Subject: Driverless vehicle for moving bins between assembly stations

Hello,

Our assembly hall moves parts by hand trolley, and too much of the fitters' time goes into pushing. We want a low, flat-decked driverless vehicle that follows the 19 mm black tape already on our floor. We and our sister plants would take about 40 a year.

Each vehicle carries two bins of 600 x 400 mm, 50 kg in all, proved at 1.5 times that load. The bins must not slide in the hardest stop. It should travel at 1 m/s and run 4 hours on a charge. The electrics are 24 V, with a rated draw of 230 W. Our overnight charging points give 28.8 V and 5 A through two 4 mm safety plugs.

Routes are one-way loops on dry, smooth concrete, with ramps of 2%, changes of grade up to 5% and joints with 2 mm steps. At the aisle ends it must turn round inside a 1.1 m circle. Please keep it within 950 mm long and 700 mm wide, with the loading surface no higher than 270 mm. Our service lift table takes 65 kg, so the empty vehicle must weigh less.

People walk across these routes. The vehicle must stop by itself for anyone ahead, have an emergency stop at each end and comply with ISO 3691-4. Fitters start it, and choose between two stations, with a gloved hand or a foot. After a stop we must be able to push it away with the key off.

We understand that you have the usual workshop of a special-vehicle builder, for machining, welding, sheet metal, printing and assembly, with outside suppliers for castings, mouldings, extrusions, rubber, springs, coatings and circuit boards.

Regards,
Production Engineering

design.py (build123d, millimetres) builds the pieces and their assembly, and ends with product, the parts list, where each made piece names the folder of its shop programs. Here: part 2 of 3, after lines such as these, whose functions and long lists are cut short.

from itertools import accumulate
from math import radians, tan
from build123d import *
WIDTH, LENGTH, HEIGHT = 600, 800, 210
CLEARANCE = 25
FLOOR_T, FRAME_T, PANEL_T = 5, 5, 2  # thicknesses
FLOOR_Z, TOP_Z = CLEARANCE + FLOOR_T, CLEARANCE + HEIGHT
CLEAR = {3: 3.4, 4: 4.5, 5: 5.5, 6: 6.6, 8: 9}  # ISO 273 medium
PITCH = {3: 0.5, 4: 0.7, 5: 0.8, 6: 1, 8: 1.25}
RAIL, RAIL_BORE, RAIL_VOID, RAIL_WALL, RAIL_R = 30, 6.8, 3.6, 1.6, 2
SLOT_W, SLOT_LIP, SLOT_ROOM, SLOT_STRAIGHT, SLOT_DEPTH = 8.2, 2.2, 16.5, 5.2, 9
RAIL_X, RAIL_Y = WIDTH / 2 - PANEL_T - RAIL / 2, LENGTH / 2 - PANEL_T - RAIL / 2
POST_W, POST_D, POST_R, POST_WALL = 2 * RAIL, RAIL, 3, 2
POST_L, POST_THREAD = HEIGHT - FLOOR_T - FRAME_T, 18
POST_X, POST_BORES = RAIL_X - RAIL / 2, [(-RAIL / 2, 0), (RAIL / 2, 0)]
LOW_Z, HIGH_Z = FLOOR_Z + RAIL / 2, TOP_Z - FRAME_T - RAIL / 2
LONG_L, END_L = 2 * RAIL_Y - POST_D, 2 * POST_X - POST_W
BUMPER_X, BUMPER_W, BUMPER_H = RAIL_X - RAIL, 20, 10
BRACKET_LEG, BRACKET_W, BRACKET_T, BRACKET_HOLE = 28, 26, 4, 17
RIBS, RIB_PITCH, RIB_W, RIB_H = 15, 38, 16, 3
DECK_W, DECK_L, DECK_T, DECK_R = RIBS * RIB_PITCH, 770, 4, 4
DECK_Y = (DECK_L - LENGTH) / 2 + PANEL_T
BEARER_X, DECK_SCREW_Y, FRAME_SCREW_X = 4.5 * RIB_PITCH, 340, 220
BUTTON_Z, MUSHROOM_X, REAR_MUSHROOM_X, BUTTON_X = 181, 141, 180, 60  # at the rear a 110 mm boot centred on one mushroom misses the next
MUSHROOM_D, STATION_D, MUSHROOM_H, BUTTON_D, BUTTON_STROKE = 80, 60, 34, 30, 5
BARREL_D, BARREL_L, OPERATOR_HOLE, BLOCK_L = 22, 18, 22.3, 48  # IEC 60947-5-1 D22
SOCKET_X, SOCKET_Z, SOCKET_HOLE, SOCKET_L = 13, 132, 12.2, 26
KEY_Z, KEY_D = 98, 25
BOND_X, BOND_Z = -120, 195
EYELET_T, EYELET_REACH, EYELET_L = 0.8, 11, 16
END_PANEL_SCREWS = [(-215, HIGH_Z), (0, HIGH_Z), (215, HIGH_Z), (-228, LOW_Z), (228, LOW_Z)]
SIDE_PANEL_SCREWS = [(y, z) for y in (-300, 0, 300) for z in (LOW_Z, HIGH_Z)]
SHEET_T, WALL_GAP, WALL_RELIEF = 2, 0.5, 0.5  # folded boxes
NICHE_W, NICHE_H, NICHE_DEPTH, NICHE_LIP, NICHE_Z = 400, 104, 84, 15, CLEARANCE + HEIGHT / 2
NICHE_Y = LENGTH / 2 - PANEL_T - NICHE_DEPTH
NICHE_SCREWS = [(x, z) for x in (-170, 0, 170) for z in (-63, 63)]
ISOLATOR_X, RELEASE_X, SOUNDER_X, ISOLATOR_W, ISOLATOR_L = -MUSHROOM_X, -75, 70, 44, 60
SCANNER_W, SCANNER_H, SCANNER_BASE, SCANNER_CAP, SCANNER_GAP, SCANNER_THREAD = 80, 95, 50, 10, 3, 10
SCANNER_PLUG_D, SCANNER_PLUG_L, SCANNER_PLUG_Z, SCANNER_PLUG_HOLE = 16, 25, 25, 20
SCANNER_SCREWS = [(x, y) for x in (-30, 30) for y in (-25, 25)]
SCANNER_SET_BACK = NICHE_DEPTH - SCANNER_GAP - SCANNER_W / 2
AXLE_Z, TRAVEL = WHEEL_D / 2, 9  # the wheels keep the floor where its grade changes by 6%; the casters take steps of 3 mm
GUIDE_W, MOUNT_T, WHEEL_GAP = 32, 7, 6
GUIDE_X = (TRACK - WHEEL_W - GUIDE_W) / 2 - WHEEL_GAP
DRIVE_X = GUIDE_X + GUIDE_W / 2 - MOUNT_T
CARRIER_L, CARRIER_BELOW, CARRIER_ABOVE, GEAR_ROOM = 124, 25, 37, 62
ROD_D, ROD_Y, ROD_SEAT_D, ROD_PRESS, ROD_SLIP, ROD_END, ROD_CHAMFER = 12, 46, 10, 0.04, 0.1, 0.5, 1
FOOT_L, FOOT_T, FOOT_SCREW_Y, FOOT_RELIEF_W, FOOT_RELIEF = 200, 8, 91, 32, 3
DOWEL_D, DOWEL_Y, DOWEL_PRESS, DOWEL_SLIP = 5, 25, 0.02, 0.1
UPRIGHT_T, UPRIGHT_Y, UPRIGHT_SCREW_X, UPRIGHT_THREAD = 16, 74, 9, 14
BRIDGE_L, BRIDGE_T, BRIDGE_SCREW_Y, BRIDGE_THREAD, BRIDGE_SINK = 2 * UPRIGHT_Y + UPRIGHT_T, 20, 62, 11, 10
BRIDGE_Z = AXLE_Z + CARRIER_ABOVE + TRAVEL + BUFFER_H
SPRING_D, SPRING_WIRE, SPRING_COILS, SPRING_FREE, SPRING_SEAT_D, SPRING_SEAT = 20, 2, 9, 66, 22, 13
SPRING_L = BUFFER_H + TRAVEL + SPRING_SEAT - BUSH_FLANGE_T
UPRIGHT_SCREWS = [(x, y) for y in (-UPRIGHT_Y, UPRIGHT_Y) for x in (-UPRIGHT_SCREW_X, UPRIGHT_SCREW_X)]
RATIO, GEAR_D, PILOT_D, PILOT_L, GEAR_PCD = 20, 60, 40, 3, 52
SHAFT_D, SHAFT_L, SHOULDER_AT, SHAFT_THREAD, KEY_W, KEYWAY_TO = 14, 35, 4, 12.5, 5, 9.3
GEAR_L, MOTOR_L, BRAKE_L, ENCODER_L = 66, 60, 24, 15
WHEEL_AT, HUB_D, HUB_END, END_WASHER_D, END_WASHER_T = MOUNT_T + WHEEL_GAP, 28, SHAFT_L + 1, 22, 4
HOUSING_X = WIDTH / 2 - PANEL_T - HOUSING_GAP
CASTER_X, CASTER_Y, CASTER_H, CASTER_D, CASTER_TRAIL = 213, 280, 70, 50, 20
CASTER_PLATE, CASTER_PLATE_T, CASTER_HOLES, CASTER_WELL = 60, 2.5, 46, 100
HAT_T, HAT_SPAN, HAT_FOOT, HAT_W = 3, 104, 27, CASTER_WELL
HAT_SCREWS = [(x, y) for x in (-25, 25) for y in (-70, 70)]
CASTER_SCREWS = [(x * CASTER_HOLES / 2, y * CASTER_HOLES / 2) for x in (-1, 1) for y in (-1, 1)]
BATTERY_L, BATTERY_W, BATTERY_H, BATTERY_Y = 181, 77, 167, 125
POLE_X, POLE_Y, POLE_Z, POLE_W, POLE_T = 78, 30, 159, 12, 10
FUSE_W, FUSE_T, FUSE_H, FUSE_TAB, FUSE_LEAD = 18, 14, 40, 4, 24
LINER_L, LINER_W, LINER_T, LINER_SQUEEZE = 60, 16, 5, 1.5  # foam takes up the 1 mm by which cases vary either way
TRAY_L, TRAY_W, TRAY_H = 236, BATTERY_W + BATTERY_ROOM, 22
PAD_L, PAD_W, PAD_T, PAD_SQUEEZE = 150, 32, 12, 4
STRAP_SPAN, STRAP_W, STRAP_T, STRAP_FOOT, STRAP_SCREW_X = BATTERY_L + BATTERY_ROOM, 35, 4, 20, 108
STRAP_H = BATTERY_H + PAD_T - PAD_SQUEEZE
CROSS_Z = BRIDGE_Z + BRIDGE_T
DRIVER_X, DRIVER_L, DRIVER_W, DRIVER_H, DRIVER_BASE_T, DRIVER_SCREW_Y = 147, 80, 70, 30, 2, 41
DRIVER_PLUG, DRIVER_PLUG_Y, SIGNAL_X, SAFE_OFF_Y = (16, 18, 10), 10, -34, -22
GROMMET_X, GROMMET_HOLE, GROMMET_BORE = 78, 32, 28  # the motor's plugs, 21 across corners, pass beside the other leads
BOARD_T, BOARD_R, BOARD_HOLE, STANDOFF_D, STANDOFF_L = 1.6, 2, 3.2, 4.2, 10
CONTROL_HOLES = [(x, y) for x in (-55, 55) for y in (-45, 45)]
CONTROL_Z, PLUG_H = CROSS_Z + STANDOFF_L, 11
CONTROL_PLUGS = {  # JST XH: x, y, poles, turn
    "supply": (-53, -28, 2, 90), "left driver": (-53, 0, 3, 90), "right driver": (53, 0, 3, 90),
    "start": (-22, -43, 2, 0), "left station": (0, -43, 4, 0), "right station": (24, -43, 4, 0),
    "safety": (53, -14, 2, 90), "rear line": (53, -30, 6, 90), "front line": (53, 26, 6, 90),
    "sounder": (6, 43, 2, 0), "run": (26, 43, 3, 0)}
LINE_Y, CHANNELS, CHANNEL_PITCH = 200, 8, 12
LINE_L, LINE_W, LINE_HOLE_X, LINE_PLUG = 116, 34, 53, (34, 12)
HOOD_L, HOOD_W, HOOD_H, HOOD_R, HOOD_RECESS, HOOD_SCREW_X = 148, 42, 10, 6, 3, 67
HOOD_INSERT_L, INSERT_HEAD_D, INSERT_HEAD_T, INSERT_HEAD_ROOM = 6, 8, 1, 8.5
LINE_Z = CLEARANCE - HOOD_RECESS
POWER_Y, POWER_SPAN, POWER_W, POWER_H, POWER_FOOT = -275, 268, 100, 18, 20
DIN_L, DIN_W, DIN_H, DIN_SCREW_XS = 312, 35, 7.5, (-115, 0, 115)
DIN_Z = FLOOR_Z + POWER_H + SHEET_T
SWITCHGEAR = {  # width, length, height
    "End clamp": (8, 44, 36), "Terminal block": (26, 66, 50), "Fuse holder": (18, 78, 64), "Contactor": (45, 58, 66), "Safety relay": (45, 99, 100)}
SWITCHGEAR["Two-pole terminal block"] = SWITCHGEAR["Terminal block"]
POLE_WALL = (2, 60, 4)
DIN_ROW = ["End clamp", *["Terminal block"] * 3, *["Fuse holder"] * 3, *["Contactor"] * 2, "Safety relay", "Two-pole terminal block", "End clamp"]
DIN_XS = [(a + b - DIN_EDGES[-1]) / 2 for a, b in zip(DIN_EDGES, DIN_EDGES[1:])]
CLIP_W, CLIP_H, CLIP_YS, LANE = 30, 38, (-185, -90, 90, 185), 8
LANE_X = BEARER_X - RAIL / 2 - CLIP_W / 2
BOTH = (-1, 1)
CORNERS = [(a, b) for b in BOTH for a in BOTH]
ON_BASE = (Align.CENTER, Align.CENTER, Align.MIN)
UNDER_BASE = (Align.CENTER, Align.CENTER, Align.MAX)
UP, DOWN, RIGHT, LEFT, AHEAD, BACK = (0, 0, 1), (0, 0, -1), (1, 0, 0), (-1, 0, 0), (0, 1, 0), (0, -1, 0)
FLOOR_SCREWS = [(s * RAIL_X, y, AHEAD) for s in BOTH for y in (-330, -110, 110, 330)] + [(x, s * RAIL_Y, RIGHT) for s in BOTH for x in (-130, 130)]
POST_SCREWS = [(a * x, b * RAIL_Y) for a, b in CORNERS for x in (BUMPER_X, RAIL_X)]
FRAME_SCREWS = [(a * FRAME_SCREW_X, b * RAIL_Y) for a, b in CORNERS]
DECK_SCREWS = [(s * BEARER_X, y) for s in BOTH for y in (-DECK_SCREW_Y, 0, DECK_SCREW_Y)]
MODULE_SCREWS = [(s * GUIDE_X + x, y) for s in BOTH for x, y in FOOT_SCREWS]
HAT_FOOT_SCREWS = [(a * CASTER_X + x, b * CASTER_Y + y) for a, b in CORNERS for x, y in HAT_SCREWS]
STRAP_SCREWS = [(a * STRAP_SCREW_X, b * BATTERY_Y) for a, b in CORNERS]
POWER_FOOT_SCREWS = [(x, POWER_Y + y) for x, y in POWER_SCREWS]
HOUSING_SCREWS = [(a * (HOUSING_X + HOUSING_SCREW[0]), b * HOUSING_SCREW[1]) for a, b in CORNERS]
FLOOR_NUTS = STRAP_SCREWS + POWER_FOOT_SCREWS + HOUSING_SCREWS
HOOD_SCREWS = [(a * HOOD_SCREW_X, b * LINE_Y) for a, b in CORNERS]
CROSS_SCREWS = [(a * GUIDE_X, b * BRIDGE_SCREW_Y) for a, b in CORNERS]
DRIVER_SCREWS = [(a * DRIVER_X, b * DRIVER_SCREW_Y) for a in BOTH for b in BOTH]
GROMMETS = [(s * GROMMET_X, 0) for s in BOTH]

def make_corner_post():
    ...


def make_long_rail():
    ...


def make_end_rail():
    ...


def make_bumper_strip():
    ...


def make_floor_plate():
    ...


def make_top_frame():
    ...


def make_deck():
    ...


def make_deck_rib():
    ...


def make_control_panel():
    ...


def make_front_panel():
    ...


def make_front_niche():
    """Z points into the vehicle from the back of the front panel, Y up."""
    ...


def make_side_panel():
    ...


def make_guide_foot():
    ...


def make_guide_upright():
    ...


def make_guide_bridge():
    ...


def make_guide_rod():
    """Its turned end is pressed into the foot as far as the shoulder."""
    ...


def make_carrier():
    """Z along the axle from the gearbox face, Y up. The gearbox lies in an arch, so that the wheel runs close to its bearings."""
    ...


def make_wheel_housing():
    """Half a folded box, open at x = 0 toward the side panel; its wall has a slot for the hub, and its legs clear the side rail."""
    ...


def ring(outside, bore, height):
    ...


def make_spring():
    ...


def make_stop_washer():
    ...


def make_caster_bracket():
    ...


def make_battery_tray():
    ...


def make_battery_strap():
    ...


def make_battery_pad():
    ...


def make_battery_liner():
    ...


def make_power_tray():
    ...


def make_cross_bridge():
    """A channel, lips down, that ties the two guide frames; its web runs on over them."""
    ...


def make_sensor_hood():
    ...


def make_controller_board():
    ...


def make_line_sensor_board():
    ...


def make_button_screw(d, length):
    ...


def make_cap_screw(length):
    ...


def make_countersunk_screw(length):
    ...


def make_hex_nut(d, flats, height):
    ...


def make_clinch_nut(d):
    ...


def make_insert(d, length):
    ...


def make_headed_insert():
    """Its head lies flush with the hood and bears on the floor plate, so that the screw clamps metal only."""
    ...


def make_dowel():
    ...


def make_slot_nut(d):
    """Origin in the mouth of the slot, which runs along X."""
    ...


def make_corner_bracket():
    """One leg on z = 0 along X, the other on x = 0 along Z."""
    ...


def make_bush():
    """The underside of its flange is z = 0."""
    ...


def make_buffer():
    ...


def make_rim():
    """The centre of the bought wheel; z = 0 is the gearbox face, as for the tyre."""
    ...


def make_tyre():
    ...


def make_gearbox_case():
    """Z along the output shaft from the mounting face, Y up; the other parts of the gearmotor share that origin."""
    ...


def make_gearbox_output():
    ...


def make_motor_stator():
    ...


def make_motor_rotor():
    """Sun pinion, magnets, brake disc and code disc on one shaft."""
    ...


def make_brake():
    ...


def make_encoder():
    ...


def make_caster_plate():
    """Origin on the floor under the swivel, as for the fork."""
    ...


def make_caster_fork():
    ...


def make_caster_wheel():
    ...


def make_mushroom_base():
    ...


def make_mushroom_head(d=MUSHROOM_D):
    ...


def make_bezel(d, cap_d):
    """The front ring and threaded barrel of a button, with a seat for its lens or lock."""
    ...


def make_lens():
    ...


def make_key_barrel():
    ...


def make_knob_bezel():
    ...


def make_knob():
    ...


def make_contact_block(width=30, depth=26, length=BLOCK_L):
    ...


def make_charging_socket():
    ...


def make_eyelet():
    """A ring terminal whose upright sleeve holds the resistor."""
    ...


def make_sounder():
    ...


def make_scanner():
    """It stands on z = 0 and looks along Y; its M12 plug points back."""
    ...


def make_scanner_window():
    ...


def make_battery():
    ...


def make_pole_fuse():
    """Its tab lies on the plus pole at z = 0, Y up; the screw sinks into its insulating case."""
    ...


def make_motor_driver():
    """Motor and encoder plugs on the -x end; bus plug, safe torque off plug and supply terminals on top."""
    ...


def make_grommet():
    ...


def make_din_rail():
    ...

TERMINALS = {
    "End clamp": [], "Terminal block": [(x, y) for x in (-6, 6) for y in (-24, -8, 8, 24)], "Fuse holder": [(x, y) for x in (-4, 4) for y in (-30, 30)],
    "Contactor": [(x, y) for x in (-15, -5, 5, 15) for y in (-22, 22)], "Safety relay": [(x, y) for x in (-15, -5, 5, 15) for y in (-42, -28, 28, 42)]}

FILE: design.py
TERMINALS["Two-pole terminal block"] = TERMINALS["Terminal block"]


def make_switchgear(kind):
    """A case that hooks under both lips of the rail, whose underside is z = 0."""
    width, length, height = SWITCHGEAR[kind]
    with BuildPart() as case:
        with BuildSketch(Plane.YZ) as side:
            with Locations((0, 3)):
                Rectangle(length, height - 3, align=(Align.CENTER, Align.MIN))
            chamfer(side.vertices().group_by(Axis.Y)[-1], 3)
            with Locations((0, DIN_H)):
                Rectangle(DIN_W, 1, align=(Align.CENTER, Align.MAX), mode=Mode.SUBTRACT)
                Rectangle(DIN_W - 1.4, DIN_H, align=(Align.CENTER, Align.MAX), mode=Mode.SUBTRACT)
        extrude(amount=width / 2 - 0.1, both=True)
        with Locations((0, 0, height)):
            if kind == "Two-pole terminal block":
                # An insulating wall parts the plus row from the minus row
                Box(*POLE_WALL, align=ON_BASE)
            elif kind != "Terminal block":
                Box(width - 4, 28, 4, align=ON_BASE)
        for x, y in TERMINALS[kind]:
            with Locations((x, y, height)):
                Cylinder(2.5, 2, align=UNDER_BASE, mode=Mode.SUBTRACT)
    return case.part


def make_cable_clip():
    """A ring on a T-foot; origin in the mouth of the slot, which runs along X."""
    with BuildPart() as clip:
        with BuildSketch(Plane.YZ):
            with Locations((0, CLIP_H / 2)):
                RectangleRounded(CLIP_W - 1, CLIP_H, 4)
                RectangleRounded(CLIP_W - 4, CLIP_H - 3, 2.5, mode=Mode.SUBTRACT)
            Rectangle(SLOT_W - 0.2, SLOT_LIP, align=(Align.CENTER, Align.MAX))
            with Locations((0, -SLOT_LIP)):
                Rectangle(SLOT_ROOM - 3.5, 2, align=(Align.CENTER, Align.MAX))
        extrude(amount=5, both=True)
    return clip.part


def make_plug(poles):
    """A keyed JST XH header with its plug in, poles along X."""
    with BuildPart() as plug:
        Box(2.5 * poles + 2.4, 5.75, 7, align=ON_BASE)
        Box(2.5 * poles + 0.7, 4.1, PLUG_H, align=ON_BASE)
    return plug.part


# Places

def at(x, y, z, out=UP, along=None):
    """A place whose Z points out and whose X lies along."""
    return Plane((x, y, z), z_dir=out, x_dir=along or (AHEAD if out[0] else RIGHT)).location


def on_level(points, z, out=UP):
    return [at(x, y, z, out) for x, y in points]


POSTS = [at(a * POST_X, b * RAIL_Y, FLOOR_Z + POST_L * (a != b), (0, 0, a * b), (a, 0, 0)) for a, b in CORNERS]
BUMPERS = [at(a * BUMPER_X, b * (RAIL_Y + POST_D / 2), FLOOR_Z, UP, (b, 0, 0)) for a, b in CORNERS]
LONG_RAILS = [at(s * x, -LONG_L / 2, z, AHEAD) for x, z in ((RAIL_X, LOW_Z), (RAIL_X, HIGH_Z), (BEARER_X, HIGH_Z)) for s in BOTH]
END_RAILS = [at(-END_L / 2, s * RAIL_Y, z, RIGHT) for z in (LOW_Z, HIGH_Z) for s in BOTH]
BRACKETS = [place for z, out in ((LOW_Z + RAIL / 2, UP), (HIGH_Z - RAIL / 2, DOWN)) for a, b in CORNERS
            for place in (at(a * RAIL_X, b * LONG_L / 2, z, out, (0, -b, 0)), at(a * END_L / 2, b * RAIL_Y, z, out, (-a, 0, 0)))]
BRACKETS += [at(a * (BEARER_X + RAIL / 2), b * LONG_L / 2, HIGH_Z, (a, 0, 0), (0, -b, 0)) for a, b in CORNERS]
BRACKET_SEATS = [place * leg for place in BRACKETS for leg in (at(BRACKET_HOLE, 0, 0), at(0, 0, BRACKET_HOLE, RIGHT, UP))]
FLOOR_SEATS = [at(x, y, FLOOR_Z, DOWN, along) for x, y, along in FLOOR_SCREWS]
DECK_SEATS = [at(x, y, TOP_Z - FRAME_T, UP, AHEAD) for x, y in DECK_SCREWS]
FRAME_SEATS = on_level(FRAME_SCREWS, TOP_Z - FRAME_T)
REAR, FRONT = at(0, PANEL_T - LENGTH / 2, 0, BACK, RIGHT), at(0, LENGTH / 2 - PANEL_T, 0, AHEAD, LEFT)
SIDES = [at(s * (WIDTH / 2 - PANEL_T), 0, 0, (s, 0, 0), (0, s, 0)) for s in BOTH]
PANEL_SEATS = [end * Pos(x, z) for end in (REAR, FRONT) for x, z in END_PANEL_SCREWS] + [side * Pos(y, z) for side in SIDES for y, z in SIDE_PANEL_SCREWS]
CLIPS = [at(s * (BEARER_X - RAIL / 2), y, HIGH_Z, (-s, 0, 0)) for s in BOTH for y in CLIP_YS]
HALVES = [Rot(0, 0, 180), Rot(0, 0, 0)]  # left and right, or rear and front
AXLES = [half * at(DRIVE_X, 0, AXLE_Z, RIGHT) for half in HALVES]
GUIDES = [half * Pos(GUIDE_X, 0, 0) for half in HALVES]
RODS = [guide * Pos(0, s * ROD_Y) for guide in GUIDES for s in BOTH]
CASTERS = [Pos(a * CASTER_X, b * CASTER_Y) for a, b in CORNERS]
BATTERIES = [half * Pos(0, BATTERY_Y, FLOOR_Z) for half in HALVES]
POLE_FUSES = [battery * at(-POLE_X, POLE_Y + POLE_T / 2, SHEET_T + POLE_Z, AHEAD, LEFT) for battery in BATTERIES]
LINERS = [at(0, s * TRAY_W / 2, TRAY_H - 1 - LINER_W / 2, (0, -s, 0)) for s in BOTH] + [at(s * STRAP_SPAN / 2, 0, POLE_Z - LINER_L / 2, (-s, 0, 0), UP) for s in BOTH]
LINES = [Pos(0, s * LINE_Y, LINE_Z) for s in BOTH]
DIN_PLACES = [Pos(x, POWER_Y, DIN_Z) for x in DIN_XS]
OPERATORS = [(REAR_MUSHROOM_X, BUTTON_Z), (-REAR_MUSHROOM_X, BUTTON_Z), (-BUTTON_X, BUTTON_Z), (BUTTON_X, BUTTON_Z), (0, BUTTON_Z), (0, KEY_Z)]
STOP, START, *STATIONS, RESET, KEY = [REAR * Pos(x, z, PANEL_T) for x, z in OPERATORS]
SOCKETS = [REAR * Pos(s * SOCKET_X, SOCKET_Z, PANEL_T) for s in BOTH]
NICHE = at(0, LENGTH / 2 - PANEL_T, NICHE_Z, BACK, RIGHT)
ISOLATOR, RELEASE, SOUNDER, FRONT_STOP = [at(x, NICHE_Y, NICHE_Z, AHEAD, LEFT) for x in (ISOLATOR_X, RELEASE_X, SOUNDER_X, MUSHROOM_X)]
SCANNER = Pos(0, LENGTH / 2 - PANEL_T - SCANNER_SET_BACK, NICHE_Z - NICHE_H / 2)
PLUGS = [(Location((x, y, CONTROL_Z + BOARD_T), turn), poles) for x, y, poles, turn in CONTROL_PLUGS.values()] + [(line * Pos(*LINE_PLUG, BOARD_T), 6) for line in LINES]


# Wiring

def cable(d, colour, corners, moving="frame"):
    """A lead along straight runs with bends of three diameters; its first run may belong to a moving body."""
    points = [Vector(c) for c in corners]
    ways = [(b - a).normalized() for a, b in zip(points, points[1:])]
    through = [(points[0], ways[0])]
    for corner, before, after in zip(points[1:], ways, ways[1:]):
        reach = 3.05 * d * tan(radians(before.get_angle(after) / 2))
        through += [(corner - before * reach, before), (corner + after * reach, after)]
    through.append((points[-1], ways[-1]))
    return {"d": d, "finish": f"{colour} plastic", "through": [[moving if k < 2 else "frame", p, way] for k, (p, way) in enumerate(through)]}


def lane(side, across, up, *ys):
    """Points in one of the twelve lanes through the clips of the left (-1) or right (1) bearer."""
    return [(side * (LANE_X + across * LANE), y, HIGH_Z + up * LANE) for y in ys]


def into(device, dx, dy, z):
    """From height z down into a terminal of the switchgear."""
    x, y = DIN_XS[device] + dx, POWER_Y + dy
    return [(x, y, z), (x, y, DIN_Z + SWITCHGEAR[DIN_ROW[device]][2] - 2)]


def jumper(start, end, z):
    return into(*start, z)[::-1] + into(*end, z)


def from_plug(name, side, across, up, end_y, pole=0):
    """Up from a plug of the controller, across to a lane and along it."""
    x, y = CONTROL_PLUGS[name][0], CONTROL_PLUGS[name][1] + pole
    return [(x, y, CONTROL_Z + BOARD_T + PLUG_H), (x, y, HIGH_Z + up * LANE), *lane(side, across, up, y, end_y)]


def from_niche(x, y, z, side, across, up, rise_y, end_y):
    """Back from a unit in the front niche, up at rise_y, across to a lane and along it."""
    return [(x, y, z), (x, rise_y, z), (x, rise_y, HIGH_Z + up * LANE), *lane(side, across, up, rise_y, end_y)]


def harness():
    zero, motor, logic, logic_fuse, brake_fuse, charge_fuse, first, second, relay, brakes = range(1, 11)
    pole_x, pole_y, pole_z = POLE_X + POLE_W / 2, BATTERY_Y + POLE_Y, FLOOR_Z + SHEET_T + POLE_Z
    fuse_x, fuse_y, fuse_z = POLE_X + FUSE_W / 2, pole_y + (POLE_T + FUSE_T) / 2 + FUSE_TAB, pole_z - FUSE_LEAD
    driver_top, signal_x, plug_x, plug_z = CROSS_Z + SHEET_T + DRIVER_H + 6, DRIVER_X + SIGNAL_X, DRIVER_X - (DRIVER_L + DRIVER_PLUG[0]) / 2, CROSS_Z + SHEET_T + DRIVER_H - 8
    block_y, socket_y, niche_block_y, isolator_y, out = BLOCK_L - LENGTH / 2, SOCKET_L - LENGTH / 2, NICHE_Y - BLOCK_L, NICHE_Y - ISOLATOR_L, -205
    line_top, inmost, inner, outer, eyelet_z = LINE_Z + BOARD_T + PLUG_H, LANE_X - 2 * LANE, LANE_X - LANE, LANE_X + LANE, BOND_Z - EYELET_REACH
    scanner_y, scanner_z = NICHE_Y + SCANNER_GAP - SCANNER_PLUG_L, NICHE_Z - NICHE_H / 2 + SCANNER_PLUG_Z
    leads = [
        # Batteries: the series link runs in the clips, and each plus pole has its fuse; then the isolator
        cable(4, "red", [(fuse_x, -fuse_y, fuse_z), (inmost, -fuse_y, fuse_z), *lane(1, -2, 0, -fuse_y, pole_y), (inmost, pole_y, pole_z - 2), (pole_x, pole_y, pole_z - 2)]),
        cable(4, "red", [(-fuse_x, fuse_y, fuse_z), (-inner, fuse_y, fuse_z), (-inner, 215, NICHE_Z), (-inner, isolator_y, NICHE_Z)]),
        cable(4, "red", [(-outer, isolator_y, NICHE_Z), (-outer, 225, NICHE_Z), *lane(-1, 1, -1, 225, out), *into(logic_fuse, -4, 30, 160)]),
        cable(4, "blue", [(-pole_x, -pole_y, pole_z), (-110, -pole_y, pole_z), (-110, out, 175), *into(zero, -6, -8, 175)]),
        # Battery rail along the three fuses, and motor rail
        cable(4, "red", jumper((logic_fuse, 4, 30), (brake_fuse, -4, -30), 130)),
        cable(4, "red", jumper((brake_fuse, 4, -30), (charge_fuse, -4, 30), 130)),
        cable(4, "red", jumper((charge_fuse, 4, 30), (first, -5, -22), 130)),
        cable(4, "red", jumper((first, -5, 22), (second, -5, 22), 130)),
        cable(4, "red", jumper((second, -5, -22), (motor, 6, -8), 144)),
        cable(4, "red", [(-inner, 0, driver_top), *lane(-1, -1, 0, 0, out), *into(motor, -6, 24, 170)]),
        cable(4, "blue", [(-outer, 0, driver_top), *lane(-1, 1, 0, 0, out), *into(zero, -6, 8, 165)]),
        cable(4, "red", [(outer, -3, driver_top), *lane(1, 1, 1, -3), *lane(-1, -1, 1, -3, out), *into(motor, 6, 8, 185)]),
        cable(4, "blue", [(inner, 3, driver_top), *lane(1, -1, 1, 3), *lane(-1, 0, 1, 3, out - 10), *into(zero, 6, 8, 180)]),
        # Brake rail: through the second pole of both contactors, or past them through the release switch
        cable(2, "red", jumper((brake_fuse, 4, 30), (first, 5, -22), 138)),
        cable(2, "red", jumper((first, 5, 22), (second, 5, 22), 138)),
        cable(2, "red", jumper((second, 5, -22), (brakes, -6, -24), 160)),
        cable(2, "blue", jumper((zero, 6, 24), (brakes, 6, -24), 192)),
        cable(2, "red", from_niche(RELEASE_X - 8, niche_block_y, NICHE_Z, -1, 0, 0, 245, out) + into(brake_fuse, -4, 30, 170)),
        cable(2, "red", from_niche(RELEASE_X, niche_block_y, NICHE_Z, -1, 1, 1, 238, out - 15) + into(brakes, -6, -8, 200)),
        # Logic rail and charging
        cable(2, "red", [(7, block_y, KEY_Z), (7, block_y + 20, KEY_Z), (7, block_y + 20, 124), *into(logic_fuse, 4, -30, 124)]),
        cable(2, "red", [(-7, block_y, KEY_Z), (-7, block_y + 12, KEY_Z), (-7, block_y + 12, 120), (-60, block_y + 12, 120), *into(logic, 6, -24, 120)]),
        cable(2, "red", from_plug("supply", -1, -1, -1, out, -1.25) + into(logic, -6, 24, 150)),
        cable(2, "blue", from_plug("supply", -1, 0, -1, out, 1.25) + into(zero, -6, 24, 150)),
        cable(2, "red", jumper((logic, 6, 8), (relay, -15, -28), 162)),
        cable(2, "blue", jumper((zero, 6, -8), (relay, -5, -28), 170)),
        cable(3, "red", [(-SOCKET_X, socket_y, SOCKET_Z), (-SOCKET_X, socket_y + 30, SOCKET_Z), *into(charge_fuse, -4, -30, 150)]),
        cable(3, "blue", [(SOCKET_X, socket_y, SOCKET_Z), (SOCKET_X, socket_y + 25, SOCKET_Z), (SOCKET_X, socket_y + 25, 155), *into(zero, 6, -24, 155)]),
        cable(2.5, "green", [(BOND_X, PANEL_T + EYELET_L - LENGTH / 2, eyelet_z), (BOND_X, block_y, eyelet_z), *into(zero, -6, -24, eyelet_z)]),
        # Into the safety relay: scanner, rear stop, front stop, reset, plug contact of the red socket, release switch, the controller's watchdog
        cable(5, "black", from_niche(0, scanner_y, scanner_z, 1, 0, 0, 255, out) + into(relay, -5, 42, 180)),
        cable(5, "grey", [(REAR_MUSHROOM_X, block_y, BUTTON_Z), (REAR_MUSHROOM_X, block_y + 14, BUTTON_Z), *into(relay, 15, -42, BUTTON_Z)]),
        cable(5, "grey", [(MUSHROOM_X, niche_block_y, NICHE_Z), (LANE_X, 235, NICHE_Z), *lane(1, 0, -1, 235, out - 15), *into(relay, 15, 28, 185)]),
        cable(4, "grey", [(0, block_y, BUTTON_Z), (0, block_y + 22, BUTTON_Z), *into(relay, 5, -42, BUTTON_Z)]),
        cable(2, "grey", [(-SOCKET_X, socket_y - 8, SOCKET_Z + 4), (-SOCKET_X, socket_y + 10, SOCKET_Z + 4), (-SOCKET_X, socket_y + 35, 162), *into(relay, -15, -42, 162)]),
        cable(3, "grey", from_niche(RELEASE_X + 8, niche_block_y, NICHE_Z, -1, -2, 0, 231, out) + into(relay, -15, 42, 175)),
        cable(4, "grey", from_plug("run", 1, 0, 1, out) + into(relay, 5, 42, 190)),
        # Out of it: both contactor coils with their mirror contacts, and the report to the controller
        cable(4, "grey", jumper((first, -15, 22), (relay, -15, 28), 166)),
        cable(4, "grey", jumper((second, 15, -22), (relay, 5, -28), 176)),
        cable(4, "grey", from_plug("safety", 1, 1, 0, out) + into(relay, 15, 42, 175)),
        # Buttons, line sensors and sounder
        cable(4, "grey", from_plug("start", 1, -1, 1, -325) + [(-LANE_X, -325, HIGH_Z + LANE), (-LANE_X, -325, BUTTON_Z), (-REAR_MUSHROOM_X, -325, BUTTON_Z), (-REAR_MUSHROOM_X, block_y, BUTTON_Z)]),
        cable(4, "grey", from_plug("left station", 1, -1, 0, -315) + [(-BUTTON_X, -315, HIGH_Z), (-BUTTON_X, -315, BUTTON_Z), (-BUTTON_X, block_y, BUTTON_Z)]),
        cable(4, "grey", from_plug("right station", 1, -1, -1, -330) + [(BUTTON_X, -330, HIGH_Z - LANE), (BUTTON_X, -330, BUTTON_Z), (BUTTON_X, block_y, BUTTON_Z)]),
        *[cable(4, "black", from_plug(name, 1, 1, -1, y) + [(outer, y, 80), (LINE_PLUG[0], LINE_PLUG[1] + s * LINE_Y, 80), (LINE_PLUG[0], LINE_PLUG[1] + s * LINE_Y, line_top)])
          for name, s, y in (("rear line", -1, out), ("front line", 1, LINE_PLUG[1] + LINE_Y))],
        cable(4, "grey", from_plug("sounder", 1, -1, 0, 225) + [(SOUNDER_X, 225, HIGH_Z), (SOUNDER_X, 225, NICHE_Z), (SOUNDER_X, NICHE_Y - 40, NICHE_Z)])]
    brake_x, encoder_x, loop_z = DRIVE_X - GEAR_L - MOTOR_L - BRAKE_L / 2, DRIVE_X - GEAR_L - MOTOR_L - BRAKE_L - ENCODER_L / 2, 132
    for s, side in zip(BOTH, ("left", "right")):
        x, y, z = CONTROL_PLUGS[f"{side} driver"][:2] + (CONTROL_Z + BOARD_T + PLUG_H,)
        leads.append(cable(4, "grey", [(x, y, z), (x, y, HIGH_Z - LANE), (s * signal_x, y, HIGH_Z - LANE), (s * signal_x, y, driver_top)]))
        # Safe torque off, from the safety relay
        leads.append(cable(4, "yellow", [(s * signal_x, s * SAFE_OFF_Y, driver_top), (s * signal_x, s * SAFE_OFF_Y, HIGH_Z - LANE), *lane(s, -2, -1, -60, out), *into(relay, 5 * s, 28, 184)]))
        # Motor and encoder: a slack loop, then up through the grommet to the driver
        for d, colour, plug_y, loop in (
                (6, "orange", DRIVER_PLUG_Y, [(GROMMET_X, 36, AXLE_Z), (GROMMET_X, 63, AXLE_Z), (GROMMET_X, 63, loop_z)]),
                (4.5, "green", -DRIVER_PLUG_Y, [(encoder_x, -27, AXLE_Z), (encoder_x, -55, AXLE_Z), (encoder_x, -55, loop_z)])):
            way = loop + [(GROMMET_X, plug_y, loop_z), (GROMMET_X, plug_y, plug_z), (plug_x, plug_y, plug_z)]
            leads.append(cable(d, colour, [(s * a, s * b, c) for a, b, c in way], f"{side} carrier"))
        # Brake: through the same grommet, on to the brake rail
        way = [(brake_x, 0, AXLE_Z + 30), (brake_x, 0, loop_z + 6), (GROMMET_X + 6, 0, loop_z + 6), (GROMMET_X + 6, 0, driver_top)]
        leads.append(cable(4, "black", [(s * a, b, c) for a, b, c in way] + lane(s, -2, 1, -65, out) + into(brakes, 6 * s, 24, 196), f"{side} carrier"))
    return leads


# Names of copies, and steps of the assembly

def some(name, count, set_=0):
    """The names of count copies, of the first set of that size or a later one."""
    return [f"{name}-{set_ * count + k + 1}" for k in range(count)]


def put(copies, way=UP, travel=30):
    return {"put": [copies] if isinstance(copies, str) else copies, "from": way, "travel": travel}


def group(name, first, *steps):
    return {"group": name, "steps": [{"put": [first]}, *steps]}


def outward(place):
    return tuple(round(v, 6) for v in place.z_axis.direction)


def driven(name, places, travel=20):
    """One step for each way that these screws or nuts go in."""
    copies = list(zip(some(name, len(places)), places))
    return [put([n for n, p in copies if outward(p) == way], way, travel) for way in dict.fromkeys(map(outward, places))]


SLOT_PARTS = [pair for name, places in (("Slot nut M6", BRACKET_SEATS + FLOOR_SEATS), ("Slot nut M5", PANEL_SEATS + DECK_SEATS + FRAME_SEATS), ("Cable clip", CLIPS))
              for pair in zip(some(name, len(places)), places)]


def bracket_screw(k):
    return put(f"Bracket screw, thread lock-{k + 1}", outward(BRACKET_SEATS[k]), 40)


def prepared(name, places, width, depth, length):
    """On the bench each profile takes its slot nuts from one end, and then its brackets."""
    groups = []
    for copy, place in zip(some(name, len(places)), places):
        def holds(seat):
            p = (place.inverse() * seat).position
            return abs(p.X) < width / 2 + 0.1 and abs(p.Y) < depth / 2 + 0.1 and 0 < p.Z < length

        brackets = [step for k, p in enumerate(BRACKETS) if holds(BRACKET_SEATS[2 * k]) for step in (put(f"Corner bracket-{k + 1}", outward(p)), bracket_screw(2 * k))]
        groups.append(group(f"prepared {copy}", copy, put([n for n, p in SLOT_PARTS if holds(p)], outward(place), length), *brackets))
    return groups


def drive_module(k):
    out, back = ((LEFT, RIGHT), (RIGHT, LEFT))[k]
    one, two, four = (lambda name, count=count: some(name, count, k) for count in (1, 2, 4))
    return [
        group(f"carrier {k + 1}", *one("Carrier"), put(four("Guide bush")[::2], DOWN), put(four("Guide bush")[1::2]),
              put([n for part in GEARMOTOR for n in one(part)], back, 70), put(four("Gearbox screw"), out, 45)),
        group(f"guide bridge {k + 1}", *one("Guide bridge"), put(one("Rubber buffer"), DOWN)),
        group(f"drive module {k + 1}", *one("Guide foot"), put(two("Dowel"), DOWN), put(two("Guide rod")), put(two("Stop washer"), UP, 130),
              put(f"@carrier {k + 1}", UP, 130), put(two("Suspension spring"), UP, 70), put(two("Guide upright"), UP, 110), put(four("Foot screw"), DOWN),
              put(f"@guide bridge {k + 1}", UP, 70), put(four("Bridge screw")),
              put(one("Rim") + one("Tyre"), out, 45), put(one("Wheel washer"), out), put(one("Wheel screw, thread lock"), out, 45))]


GEARMOTOR = ["Gearbox case", "Gearbox output", "Motor stator", "Motor rotor", "Motor brake", "Motor encoder"]
CASTER = ["Caster plate", "Caster fork", "Caster wheel"]
CASTER_NAMES = ["rear left", "rear right", "front left", "front right"]
PLUG_NAMES = [f"Plug {poles}-pole-{[n for _, n in PLUGS[:k + 1]].count(poles)}" for k, (_, poles) in enumerate(PLUGS)]
DIN_NAMES = [f"{kind}-{DIN_ROW[:k + 1].count(kind)}" for k, kind in enumerate(DIN_ROW)]
OPERATOR_PARTS = [["Emergency stop base-1", "Emergency stop button-1"], ["Start button base-1", "Start button-1"], ["Station button-1", "Station button lens-1"],
                  ["Station button-2", "Station button lens-2"], ["Reset button-1", "Reset button cap-1"], ["Key switch-1", "Key switch barrel-1"]]
NICHE_PARTS = [["Emergency stop base-2", "Emergency stop button-2"], ["Brake release switch-1", "Brake release knob-1"], ["Battery isolator-1", "Isolator knob-1"], ["Sounder-1"]]
# Joint, place, the way it is pressed, and its fixed and moving part
BUTTONS = [("stop button", STOP, AHEAD, OPERATOR_PARTS[0]), ("start button", START, AHEAD, OPERATOR_PARTS[1]), ("front stop button", FRONT_STOP, BACK, NICHE_PARTS[0]),
           ("left station button", STATIONS[0], AHEAD, OPERATOR_PARTS[2]), ("right station button", STATIONS[1], AHEAD, OPERATOR_PARTS[3])]


def assembly_order():
    sockets = ["Charging socket plus-1", "Charging socket minus-1"]
    lower = lambda profiles: [put(f"@prepared {n}", UP, 70) for n in profiles]
    tie = lambda first, last: [bracket_screw(2 * k + 1) for k in range(first, last)]
    return [
        {"put": ["Floor plate-1"]}, put(some("Floor clinch nut", len(FLOOR_NUTS)), DOWN),
        *prepared("Long rail", LONG_RAILS, RAIL, RAIL, LONG_L), *prepared("End rail", END_RAILS, RAIL, RAIL, END_L), *prepared("Corner post", POSTS, POST_W, POST_D, POST_L),
        *lower(some("Long rail", 2) + some("End rail", 2)), put(some("Floor screw", len(FLOOR_SEATS)), DOWN),
        *lower(some("Corner post", 4)), put(some("Post screw", 8), DOWN), *tie(0, 8),
        *[step for k in range(4) for step in (
            group(f"{CASTER_NAMES[k]} caster", f"Caster bracket-{k + 1}", put(some("Caster clinch nut", 8, k)),
                  put([f"{part}-{k + 1}" for part in CASTER], DOWN, 50), put(some("Caster screw, thread lock", 4, k), DOWN)),
            put(f"@{CASTER_NAMES[k]} caster", UP, 240))],
        put(some("Caster bracket screw", 16), DOWN),
        *drive_module(0), put("@drive module 1", UP, 240), *drive_module(1), put("@drive module 2", UP, 240), put(some("Module screw", 8), DOWN),
        put(some("Wheel housing", 2), UP, 210), put(some("Housing screw", 4)),
        group("controller", "Controller board-1", put(PLUG_NAMES[:-2])),
        group("cross bridge", "Cross bridge-1", put(some("Driver clinch nut", 4), DOWN), put(some("Standoff", 4), DOWN), put(some("Grommet", 2)),
              put(some("Motor driver", 2)), put(some("Driver screw, thread lock", 4)), put("@controller"), put(some("Controller screw", 4))),
        put("@cross bridge", UP, 100), put(some("Cross bridge screw, thread lock", 4)),
        *[step for k in range(2) for step in (
            group(f"sensor board {k + 1}", f"Line sensor board-{k + 1}", put(PLUG_NAMES[k - 2])),
            group(f"line sensor {k + 1}", f"Sensor hood-{k + 1}", put(some("Board insert", 2, k) + some("Hood insert", 2, k)), put(f"@sensor board {k + 1}"), put(some("Sensor board screw", 2, k))),
            put(f"@line sensor {k + 1}", DOWN))],
        put(some("Hood screw", 4)),
        group("power tray", "Power tray-1", put(some("Tray clinch nut", 3), DOWN), put("Mounting rail-1"), put(some("Rail screw, thread lock", 3)), *[put(n, RIGHT, DIN_L) for n in DIN_NAMES]),
        put("@power tray", UP, 210), put(some("Tray screw", 4)),
        *lower(some("Long rail", 2, 1) + some("End rail", 2, 1)), *tie(8, 16),
        *lower(some("Long rail", 2, 2)), *tie(16, 20),
        put(some("Bumper strip", 4), UP, POST_L), put("Top frame-1"), put(some("Top frame screw", 4)),
        group("control panel", "Control panel-1", *[put(parts, BACK) for parts in OPERATOR_PARTS], put(some("Contact block", 6), AHEAD),
              put(sockets, BACK), put(some("Socket nut", 2), AHEAD), put("Bonding screw-1", BACK), put("Bonding eyelet-1", AHEAD), put("Bonding lock nut-1", AHEAD)),
        group("front niche", "Front niche-1", put(some("Niche clinch nut", 6), BACK), put(["Safety scanner-1", "Scanner window-1"], AHEAD, 110), put(some("Scanner screw, thread lock", 4), DOWN),
              *[put(parts, AHEAD, 130) for parts in NICHE_PARTS], put(["Contact block-7", "Contact block-8", "Isolator block-1", "Sounder nut-1"], BACK, 50)),
        group("front panel", "Front panel-1", put("@front niche", BACK), put(some("Niche screw, thread lock", 6), AHEAD)),
        put("@control panel", BACK, 60), put("@front panel", AHEAD, 160), put("Side panel-1", LEFT), put("Side panel-2", RIGHT), *driven("Panel screw, thread lock", PANEL_SEATS),
        *[step for k in (1, 2) for step in (
            group(f"tray {k}", f"Battery tray-{k}", put(some("Battery liner", 2, 2 * k - 2))), put(f"@tray {k}", UP, 210),
            group(f"battery {k}", f"Battery-{k}", *[put(f"{part}-{k}", outward(POLE_FUSES[k - 1])) for part in ("Pole fuse", "Pole screw")]), put(f"@battery {k}", UP, 210),
            group(f"strap {k}", f"Battery strap-{k}", put(f"Battery pad-{k}", DOWN, 180), put(some("Battery liner", 2, 2 * k - 1), DOWN, 180)), put(f"@strap {k}", UP, 210))],
        put(some("Strap screw", 4)), group("deck", "Deck-1", put(some("Deck rib", RIBS))), put("@deck"), put(some("Deck screw", 6))]


def made(name, material, finish, **more):
    return {name: {"folder": name.lower().replace(" ", "_"), "material": material, "finish": finish, **more}}


def bought(name, what, finish, material, grams, *threads, **more):
    return {name: {"bought": what, "finish": finish, "material": material, "grams": grams, **({"threads": list(threads)} if threads else {}), **more}}


def thread(male, d, z0, z1, pitch=None, x=0, y=0):
    return {"male": male, "d": d, "pitch": pitch or PITCH[d], "from": [x, y, z0], "to": [x, y, z1]}


if __name__ == "__main__":
    post, bumper, long_rail, end_rail, side_panel = make_corner_post(), make_bumper_strip(), make_long_rail(), make_end_rail(), make_side_panel()
    bracket, nut_m5, nut_m6 = make_corner_bracket(), make_slot_nut(5), make_slot_nut(6)
    m3x6, m4x8, m4x12, m5x10, m5x12, m5x14, m5x16, m6x12, m8x20 = (make_button_screw(*size) for size in ((3, 6), (4, 8), (4, 12), (5, 10), (5, 12), (5, 14), (5, 16), (6, 12), (8, 20)))
    cap_16, cap_20, sunk_12, sunk_16 = make_cap_screw(16), make_cap_screw(20), make_countersunk_screw(12), make_countersunk_screw(16)
    clinch_m4, clinch_m5, clinch_m6 = make_clinch_nut(4), make_clinch_nut(5), make_clinch_nut(6)
    foot, upright, bridge, rod, carrier = make_guide_foot(), make_guide_upright(), make_guide_bridge(), make_guide_rod(), make_carrier()
    spring, stop_washer, bush, buffer, dowel = make_spring(), make_stop_washer(), make_bush(), make_buffer(), make_dowel()
    rim, tyre, end_washer, housing, rib = make_rim(), make_tyre(), ring(END_WASHER_D, CLEAR[5], END_WASHER_T), make_wheel_housing(), make_deck_rib()
    gear_case, gear_output, stator, rotor, brake, encoder = make_gearbox_case(), make_gearbox_output(), make_motor_stator(), make_motor_rotor(), make_brake(), make_encoder()
    hat, caster_plate, caster_fork, caster_wheel = make_caster_bracket(), make_caster_plate(), make_caster_fork(), make_caster_wheel()
    battery, tray, strap, pad, liner = make_battery(), make_battery_tray(), make_battery_strap(), make_battery_pad(), make_battery_liner()
    hood, line_board, insert_m3, insert_m4 = make_sensor_hood(), make_line_sensor_board(), make_insert(3, 5), make_headed_insert()
    driver, grommet, standoff, clip = make_motor_driver(), make_grommet(), ring(STANDOFF_D, 3, STANDOFF_L), make_cable_clip()
    gear = {kind: make_switchgear(kind) for kind in SWITCHGEAR}
    plug = {poles: make_plug(poles) for poles in (2, 3, 4, 6)}
    base, head, station_head = make_mushroom_base(), make_mushroom_head(), make_mushroom_head(STATION_D)
    bezel, lens, block = make_bezel(BUTTON_D, BUTTON_D - 6), make_lens(), make_contact_block()
    socket, socket_nut, knob_bezel, knob, pole_fuse = make_charging_socket(), make_hex_nut(12, 14, 3), make_knob_bezel(), make_knob(), make_pole_fuse()

    assembly = Compound(children=[
        Pos(0, 0, CLEARANCE) * make_floor_plate(),  # Floor plate-1
        *[p * post for p in POSTS],  # Corner post
        *[p * bumper for p in BUMPERS],  # Bumper strip
        *[p * long_rail for p in LONG_RAILS],  # Long rail
        *[p * end_rail for p in END_RAILS],  # End rail
        *[p * bracket for p in BRACKETS],  # Corner bracket
        *[p * Pos(0, 0, BRACKET_T) * m6x12 for p in BRACKET_SEATS],  # Bracket screw, thread lock
        *[p * Pos(0, 0, FLOOR_T) * m6x12 for p in FLOOR_SEATS],  # Floor screw
        *[p * nut_m6 for p in BRACKET_SEATS + FLOOR_SEATS],  # Slot nut M6
        *[p * nut_m5 for p in PANEL_SEATS + DECK_SEATS + FRAME_SEATS],  # Slot nut M5
        *[p * m8x20 for p in on_level(POST_SCREWS, CLEARANCE, DOWN)],  # Post screw
        Pos(0, 0, TOP_Z - FRAME_T) * make_top_frame(),  # Top frame-1
        *[p * sunk_12 for p in on_level(FRAME_SCREWS, TOP_Z)],  # Top frame screw
        Pos(0, DECK_Y, TOP_Z) * make_deck(),  # Deck-1

        *[Pos(0, DECK_Y, TOP_Z + DECK_T) * p * rib for p in GridLocations(RIB_PITCH, 0, RIBS, 1)],  # Deck rib
        *[p * Pos(0, 0, FRAME_T + DECK_T) * m5x16 for p in DECK_SEATS],  # Deck screw
        REAR * make_control_panel(),  # Control panel-1
        FRONT * make_front_panel(),  # Front panel-1
        *[p * side_panel for p in SIDES],  # Side panel
        *[p * Pos(0, 0, PANEL_T) * m5x10 for p in PANEL_SEATS],  # Panel screw, thread lock

        *[g * Pos(0, 0, FLOOR_Z) * foot for g in GUIDES],  # Guide foot
        *[g * Pos(0, s * UPRIGHT_Y, FLOOR_Z + FOOT_T) * upright for g in GUIDES for s in BOTH],  # Guide upright
        *[g * Pos(0, 0, BRIDGE_Z) * bridge for g in GUIDES],  # Guide bridge
        *[g * p * sunk_16 for g in GUIDES for p in on_level(UPRIGHT_SCREWS, FLOOR_Z, DOWN)],  # Foot screw
        *[g * p * cap_20 for g in GUIDES for p in on_level(UPRIGHT_SCREWS, CROSS_Z - BRIDGE_SINK)],  # Bridge screw
        *[g * Pos(0, s * DOWEL_Y, CLEARANCE + 0.5) * dowel for g in GUIDES for s in BOTH],  # Dowel
        *[p * m5x12 for p in on_level(MODULE_SCREWS, CLEARANCE, DOWN)],  # Module screw
        *[g * at(0, 0, BRIDGE_Z, DOWN) * buffer for g in GUIDES],  # Rubber buffer
        *[p * Pos(0, 0, FLOOR_Z + ROD_END) * rod for p in RODS],  # Guide rod
        *[p * Pos(0, 0, FLOOR_Z + FOOT_T) * stop_washer for p in RODS],  # Stop washer
        *[p * Pos(0, 0, BRIDGE_Z + SPRING_SEAT - SPRING_L) * spring for p in RODS],  # Suspension spring
        *[p * at(0, 0, AXLE_Z + z, out) * bush for p in RODS for z, out in ((-CARRIER_BELOW, DOWN), (CARRIER_ABOVE, UP))],  # Guide bush
        *[a * carrier for a in AXLES],  # Carrier
        *[a * rim for a in AXLES],  # Rim
        *[a * tyre for a in AXLES],  # Tyre
        *[a * Pos(0, 0, HUB_END) * end_washer for a in AXLES],  # Wheel washer
        *[a * Pos(0, 0, HUB_END + END_WASHER_T) * cap_16 for a in AXLES],  # Wheel screw, thread lock
        *[a * Pos(0, 0, MOUNT_T) * p * cap_16 for a in AXLES for p in PolarLocations(GEAR_PCD / 2, 4, 45)],  # Gearbox screw
        *[a * gear_case for a in AXLES],  # Gearbox case
        *[a * gear_output for a in AXLES],  # Gearbox output
        *[a * stator for a in AXLES],  # Motor stator
        *[a * rotor for a in AXLES],  # Motor rotor
        *[a * brake for a in AXLES],  # Motor brake
        *[a * encoder for a in AXLES],  # Motor encoder
        *[half * Pos(HOUSING_X, 0, FLOOR_Z) * housing for half in HALVES],  # Wheel housing
        *[p * m5x10 for p in on_level(HOUSING_SCREWS, FLOOR_Z + SHEET_T)],  # Housing screw

        *[c * Pos(0, 0, FLOOR_Z) * hat for c in CASTERS],  # Caster bracket
        *[c * p * clinch_m6 for c in CASTERS for p in on_level(CASTER_SCREWS, CASTER_H + HAT_T) + on_level(HAT_SCREWS, FLOOR_Z + HAT_T)],  # Caster clinch nut
        *[c * caster_plate for c in CASTERS],  # Caster plate
        *[c * caster_fork for c in CASTERS],  # Caster fork
        *[c * at(0, -CASTER_TRAIL, CASTER_D / 2, RIGHT) * caster_wheel for c in CASTERS],  # Caster wheel
        *[c * p * m6x12 for c in CASTERS for p in on_level(CASTER_SCREWS, CASTER_H - CASTER_PLATE_T, DOWN)],  # Caster screw, thread lock
        *[p * m6x12 for p in on_level(HAT_FOOT_SCREWS, CLEARANCE, DOWN)],  # Caster bracket screw

        *[p * clinch_m5 for p in on_level(FLOOR_NUTS, CLEARANCE, DOWN)],  # Floor clinch nut
        *[b * tray for b in BATTERIES],  # Battery tray
        *[b * Pos(0, 0, SHEET_T) * battery for b in BATTERIES],  # Battery
        *[p * pole_fuse for p in POLE_FUSES],  # Pole fuse
        *[p * Pos(0, 0, FUSE_TAB) * m5x12 for p in POLE_FUSES],  # Pole screw
        *[b * Pos(0, 0, SHEET_T) * strap for b in BATTERIES],  # Battery strap
        *[b * Pos(0, 0, SHEET_T + STRAP_H - PAD_T) * pad for b in BATTERIES],  # Battery pad
        *[b * p * liner for b in BATTERIES for p in LINERS],  # Battery liner
        *[p * m5x14 for p in on_level(STRAP_SCREWS, FLOOR_Z + SHEET_T + STRAP_T)],  # Strap screw
        Pos(0, POWER_Y, FLOOR_Z) * make_power_tray(),  # Power tray-1
        *[p * m5x10 for p in on_level(POWER_FOOT_SCREWS, FLOOR_Z + SHEET_T)],  # Tray screw
        *[at(x, POWER_Y, DIN_Z - SHEET_T, DOWN) * clinch_m5 for x in DIN_SCREW_XS],  # Tray clinch nut
        Pos(0, POWER_Y, DIN_Z) * make_din_rail(),  # Mounting rail-1
        *[Pos(x, POWER_Y, DIN_Z + 1) * m5x10 for x in DIN_SCREW_XS],  # Rail screw, thread lock
        *[p * gear[kind] for kind, p in zip(DIN_ROW, DIN_PLACES) if kind == "End clamp"],  # End clamp
        *[p * gear[kind] for kind, p in zip(DIN_ROW, DIN_PLACES) if kind == "Terminal block"],  # Terminal block
        *[p * gear[kind] for kind, p in zip(DIN_ROW, DIN_PLACES) if kind == "Two-pole terminal block"],  # Two-pole terminal block
        *[p * gear[kind] for kind, p in zip(DIN_ROW, DIN_PLACES) if kind == "Fuse holder"],  # Fuse holder
        *[p * gear[kind] for kind, p in zip(DIN_ROW, DIN_PLACES) if kind == "Contactor"],  # Contactor
        *[p * gear[kind] for kind, p in zip(DIN_ROW, DIN_PLACES) if kind == "Safety relay"],  # Safety relay

        Pos(0, 0, CROSS_Z) * make_cross_bridge(),  # Cross bridge-1
        *[p * m5x10 for p in on_level(CROSS_SCREWS, CROSS_Z + SHEET_T)],  # Cross bridge screw, thread lock
        *[p * grommet for p in on_level(GROMMETS, CROSS_Z)],  # Grommet
        *[p * clinch_m4 for p in on_level(DRIVER_SCREWS, CROSS_Z, DOWN)],  # Driver clinch nut
        *[half * Pos(DRIVER_X, 0, CROSS_Z + SHEET_T) * driver for half in HALVES],  # Motor driver
        *[p * m4x8 for p in on_level(DRIVER_SCREWS, CROSS_Z + SHEET_T + DRIVER_BASE_T)],  # Driver screw, thread lock
        *[p * standoff for p in on_level(CONTROL_HOLES, CROSS_Z)],  # Standoff
        Pos(0, 0, CONTROL_Z) * make_controller_board(),  # Controller board-1
        *[p * m3x6 for p in on_level(CONTROL_HOLES, CONTROL_Z + BOARD_T)],  # Controller screw
        *[p * Pos(0, 0, HOOD_RECESS - HOOD_H) * hood for p in LINES],  # Sensor hood
        *[p * line_board for p in LINES],  # Line sensor board
        *[p * Pos(s * LINE_HOLE_X, 0) * insert_m3 for p in LINES for s in BOTH],  # Board insert
        *[p * Pos(s * LINE_HOLE_X, 0, BOARD_T) * m3x6 for p in LINES for s in BOTH],  # Sensor board screw
        *[p * insert_m4 for p in on_level(HOOD_SCREWS, CLEARANCE)],  # Hood insert
        *[p * m4x12 for p in on_level(HOOD_SCREWS, FLOOR_Z)],  # Hood screw
        *[p * plug[poles] for p, poles in PLUGS if poles == 2],  # Plug 2-pole
        *[p * plug[poles] for p, poles in PLUGS if poles == 3],  # Plug 3-pole
        *[p * plug[poles] for p, poles in PLUGS if poles == 4],  # Plug 4-pole
        *[p * plug[poles] for p, poles in PLUGS if poles == 6],  # Plug 6-pole
        *[p * clip for p in CLIPS],  # Cable clip

        *[p * base for p in (STOP, FRONT_STOP)],  # Emergency stop base
        *[p * head for p in (STOP, FRONT_STOP)],  # Emergency stop button
        START * base,  # Start button base-1
        START * head,  # Start button-1
        *[p * base for p in STATIONS],  # Station button
        *[p * station_head for p in STATIONS],  # Station button lens
        RESET * bezel,  # Reset button-1
        RESET * lens,  # Reset button cap-1
        KEY * make_bezel(KEY_D, 10),  # Key switch-1
        KEY * make_key_barrel(),  # Key switch barrel-1
        *[p * block for p in (STOP, START, *STATIONS, RESET, KEY, FRONT_STOP, RELEASE)],  # Contact block
        SOCKETS[0] * socket,  # Charging socket plus-1
        SOCKETS[1] * socket,  # Charging socket minus-1
        *[p * at(0, 0, -PANEL_T, DOWN) * socket_nut for p in SOCKETS],  # Socket nut
        REAR * Pos(BOND_X, BOND_Z, PANEL_T) * m4x12,  # Bonding screw-1
        REAR * at(BOND_X, BOND_Z, 0, DOWN) * make_eyelet(),  # Bonding eyelet-1
        REAR * at(BOND_X, BOND_Z, -EYELET_T, DOWN) * make_hex_nut(4, 7, 5),  # Bonding lock nut-1

        NICHE * make_front_niche(),  # Front niche-1
        *[NICHE * p * clinch_m4 for p in on_level(NICHE_SCREWS, SHEET_T)],  # Niche clinch nut
        *[NICHE * p * m4x8 for p in on_level(NICHE_SCREWS, -PANEL_T, DOWN)],  # Niche screw, thread lock
        SCANNER * make_scanner(),  # Safety scanner-1
        SCANNER * make_scanner_window(),  # Scanner window-1
        *[SCANNER * p * m5x10 for p in on_level(SCANNER_SCREWS, -SHEET_T, DOWN)],  # Scanner screw, thread lock
        RELEASE * knob_bezel,  # Brake release switch-1
        RELEASE * knob,  # Brake release knob-1
        ISOLATOR * knob_bezel,  # Battery isolator-1
        ISOLATOR * knob,  # Isolator knob-1
        ISOLATOR * make_contact_block(ISOLATOR_W, ISOLATOR_W, ISOLATOR_L),  # Isolator block-1
        SOUNDER * make_sounder(),  # Sounder-1
        SOUNDER * at(0, 0, -PANEL_T, DOWN) * make_hex_nut(BARREL_D, 27, 6),  # Sounder nut-1
    ])

    gearmotor = "brushless servo gearmotor 24 V 100 W 3000 rpm 0.32 N m, planetary gearbox 20:1 for 900 N radial load, spring brake 0.25 N m, encoder 500 lines"
    wheel = "drive wheel 150 x 40, 200 kg, cast polyurethane tread bonded to an aluminium centre, bore 14 H7 with keyway"
    scanner = "safety laser scanner 24 V 6 W, PL d, protective field to 3 m, two OSSD outputs and a warning output"
    release_switch, isolator = "rotary selector switch 30 mm, two positions", "rotary handle 30 mm for a battery isolator"
    caster = "swivel caster 50 mm, 50 kg, ball race and sealed wheel bearing"
    stop_button, start_button = "emergency stop mushroom button 80 mm, latching", "palm push button 80 mm"
    station_button, reset_button, key_switch = "lit mushroom push button 60 mm, green LED 24 V", "push button 30 mm, red", "key switch 24 V 6 A"
    barrel = thread(True, BARREL_D, 0, -BARREL_L, 1.5)
    standard = {
        "ISO7380 M8x20": ["Post screw"], "ISO7380 M6x12": ["Bracket screw, thread lock", "Floor screw", "Caster screw, thread lock", "Caster bracket screw"],
        "ISO7380 M5x16": ["Deck screw"], "ISO7380 M5x14": ["Strap screw"], "ISO7380 M5x12": ["Module screw", "Pole screw"],
        "ISO7380 M5x10": ["Panel screw, thread lock", "Tray screw", "Housing screw", "Rail screw, thread lock", "Cross bridge screw, thread lock", "Scanner screw, thread lock"],
        "ISO7380 M4x12": ["Hood screw", "Bonding screw"], "ISO7380 M4x8": ["Driver screw, thread lock", "Niche screw, thread lock"], "ISO7380 M3x6": ["Controller screw", "Sensor board screw"],
        "ISO10642 M5x12": ["Top frame screw"], "ISO10642 M5x16": ["Foot screw"], "ISO4762 M5x16": ["Wheel screw, thread lock", "Gearbox screw"], "ISO4762 M5x20": ["Bridge screw"],
        "ISO10511 M4": ["Bonding lock nut"], "ISO2338 5x12": ["Dowel"], "STANDOFF M3x10": ["Standoff"],
        "CLINCH M6": ["Caster clinch nut"], "CLINCH M5": ["Floor clinch nut", "Tray clinch nut"], "CLINCH M4": ["Driver clinch nut", "Niche clinch nut"],
        "INSERT M3x5": ["Board insert"]}
    sides = list(enumerate(("left", "right")))

    product = {
        "name": "Low-profile line-guided warehouse transport AGV",
        "yearly": 40,
        "pieces": {
            **made("Floor plate", "aluminium 5052-H32", "aluminium"),
            **made("Corner post", "aluminium 6063-T6", "aluminium", threads=[thread(False, 8, z, z + POST_THREAD, x=x, y=y) for x, y in POST_BORES for z in (0, POST_L - POST_THREAD)]),
            **made("Bumper strip", "rubber EPDM", "black rubber"),
            **made("Long rail", "aluminium 6063-T6", "aluminium"),
            **made("End rail", "aluminium 6063-T6", "aluminium"),
            **made("Top frame", "aluminium 5052-H32", "#3c5288 paint"),
            **made("Deck", "aluminium 5052-H32", "#9a9983 aluminium"),
            **made("Deck rib", "rubber NBR", "#b3af94 rubber"),
            **made("Control panel", "aluminium 5052-H32", "aluminium"),
            **made("Front panel", "aluminium 5052-H32", "aluminium"),
            **made("Front niche", "aluminium 5052-H32", "aluminium"),
            **made("Side panel", "aluminium 5052-H32", "aluminium"),
            **made("Guide foot", "aluminium 6061-T6", "aluminium"),
            **made("Guide upright", "aluminium 6061-T6", "aluminium"),
            **made("Guide bridge", "aluminium 6061-T6", "aluminium"),
            **made("Guide rod", "hardened shaft steel", "steel"),
            **made("Stop washer", "rubber NBR", "black rubber"),
            **made("Suspension spring", "spring steel", "blackened steel"),
            **made("Carrier", "aluminium 6061-T6", "aluminium"),
            **made("Wheel housing", "aluminium 5052-H32", "aluminium"),
            **made("Caster bracket", "mild steel S235", "zinc steel"),
            **made("Battery tray", "aluminium 5052-H32", "aluminium"),
            **made("Battery strap", "aluminium 5052-H32", "aluminium"),
            **made("Battery pad", "foam", "black rubber"),
            **made("Battery liner", "foam", "black rubber"),
            **made("Power tray", "aluminium 5052-H32", "aluminium"),
            **made("Cross bridge", "aluminium 5052-H32", "aluminium"),
            **made("Sensor hood", "PETG", "black plastic"),
            **made("Controller board", "FR4", "green plastic"),
            **made("Line sensor board", "FR4", "green plastic"),
            **{name: {"bought": size, **({"finish": "zinc steel"} if "screw" in name else {})} for size, names in standard.items() for name in names},
            **bought("Corner bracket", "die-cast corner bracket 28 x 28 for slot 8", "aluminium", "aluminium A380", 20),
            **bought("Slot nut M6", "sliding T-slot nut M6 for slot 8, with spring ball", "zinc steel", "steel", 8, thread(False, 6, -0.7, -7.5)),
            **bought("Slot nut M5", "sliding T-slot nut M5 for slot 8, with spring ball", "zinc steel", "steel", 8, thread(False, 5, -0.7, -7.5)),
            **bought("Hood insert", "headed heat-set insert M4 x 6, knurled, head 8 x 1", "brass", "brass C360", 0.6, thread(False, 4, 0, -HOOD_INSERT_L)),
            **bought("Cable clip", "cable clip for slot 8", "black plastic", "PA6", 3),
            **bought("Rubber buffer", "rubber buffer 25 x 15 with M6 stud", "black rubber", "rubber", 16, thread(True, 6, 0, -15)),
            **bought("Guide bush", "flanged polymer plain bush 12 x 14 x 15, dry running, bore E10 as fitted", "#d8c878 plastic", "acetal (POM)", 1),
            **bought("Rim", wheel, "aluminium", "aluminium A356", 500),
            **bought("Tyre", wheel, "#d9641e plastic", "TPU", 150),
            **bought("Wheel washer", "shaft end washer 22 x 5.5 x 4", "zinc steel", "steel", 11),
            **bought("Gearbox case", gearmotor, "steel", "steel", 700, *[thread(False, 5, 0, -12, x=p.position.X, y=p.position.Y) for p in PolarLocations(GEAR_PCD / 2, 4, 45)]),
            **bought("Gearbox output", gearmotor, "steel", "steel", 350, thread(False, 5, SHAFT_L, SHAFT_L - SHAFT_THREAD)),
            **bought("Motor stator", gearmotor, "black paint", "steel", 650),
            **bought("Motor rotor", gearmotor, "steel", "steel", 250),
            **bought("Motor brake", gearmotor, "zinc steel", "steel", 260),
            **bought("Motor encoder", gearmotor, "black plastic", "PA6", 35),
            **bought("Caster plate", caster, "zinc steel", "steel", 110),
            **bought("Caster fork", caster, "zinc steel", "steel", 80),
            **bought("Caster wheel", caster, "#d9641e plastic", "PA6", 45),
            **bought("Battery", "sealed lead traction battery 12 V 22 Ah at the 5 h rate", "dark grey plastic", "ABS", 6400,
                     {"male": False, "d": 5, "pitch": PITCH[5], "from": [-POLE_X, POLE_Y + POLE_T / 2, POLE_Z], "to": [-POLE_X, POLE_Y - POLE_T / 2, POLE_Z]}),
            **bought("Pole fuse", "bolt-on battery fuse 25 A 58 V, tinned copper tab in an insulating case", "#c0281e plastic", "copper", 25),
            **bought("Motor driver", "brushless servo driver 24 V 10 A, RS-485 with time-out, two-channel safe torque off", "black paint", "aluminium 6061-T6", 220),
            **bought("Grommet", "rubber grommet 28 x 32 for 2 mm sheet", "black rubber", "rubber", 2),
            **bought("Mounting rail", "top-hat rail 35 x 7.5, slotted", "zinc steel", "steel", 105),
            **bought("End clamp", "end clamp for top-hat rail", "grey plastic", "PA6", 8),
            **bought("Terminal block", "distribution terminal block, 8 ways, 41 A", "grey plastic", "PA6", 60),
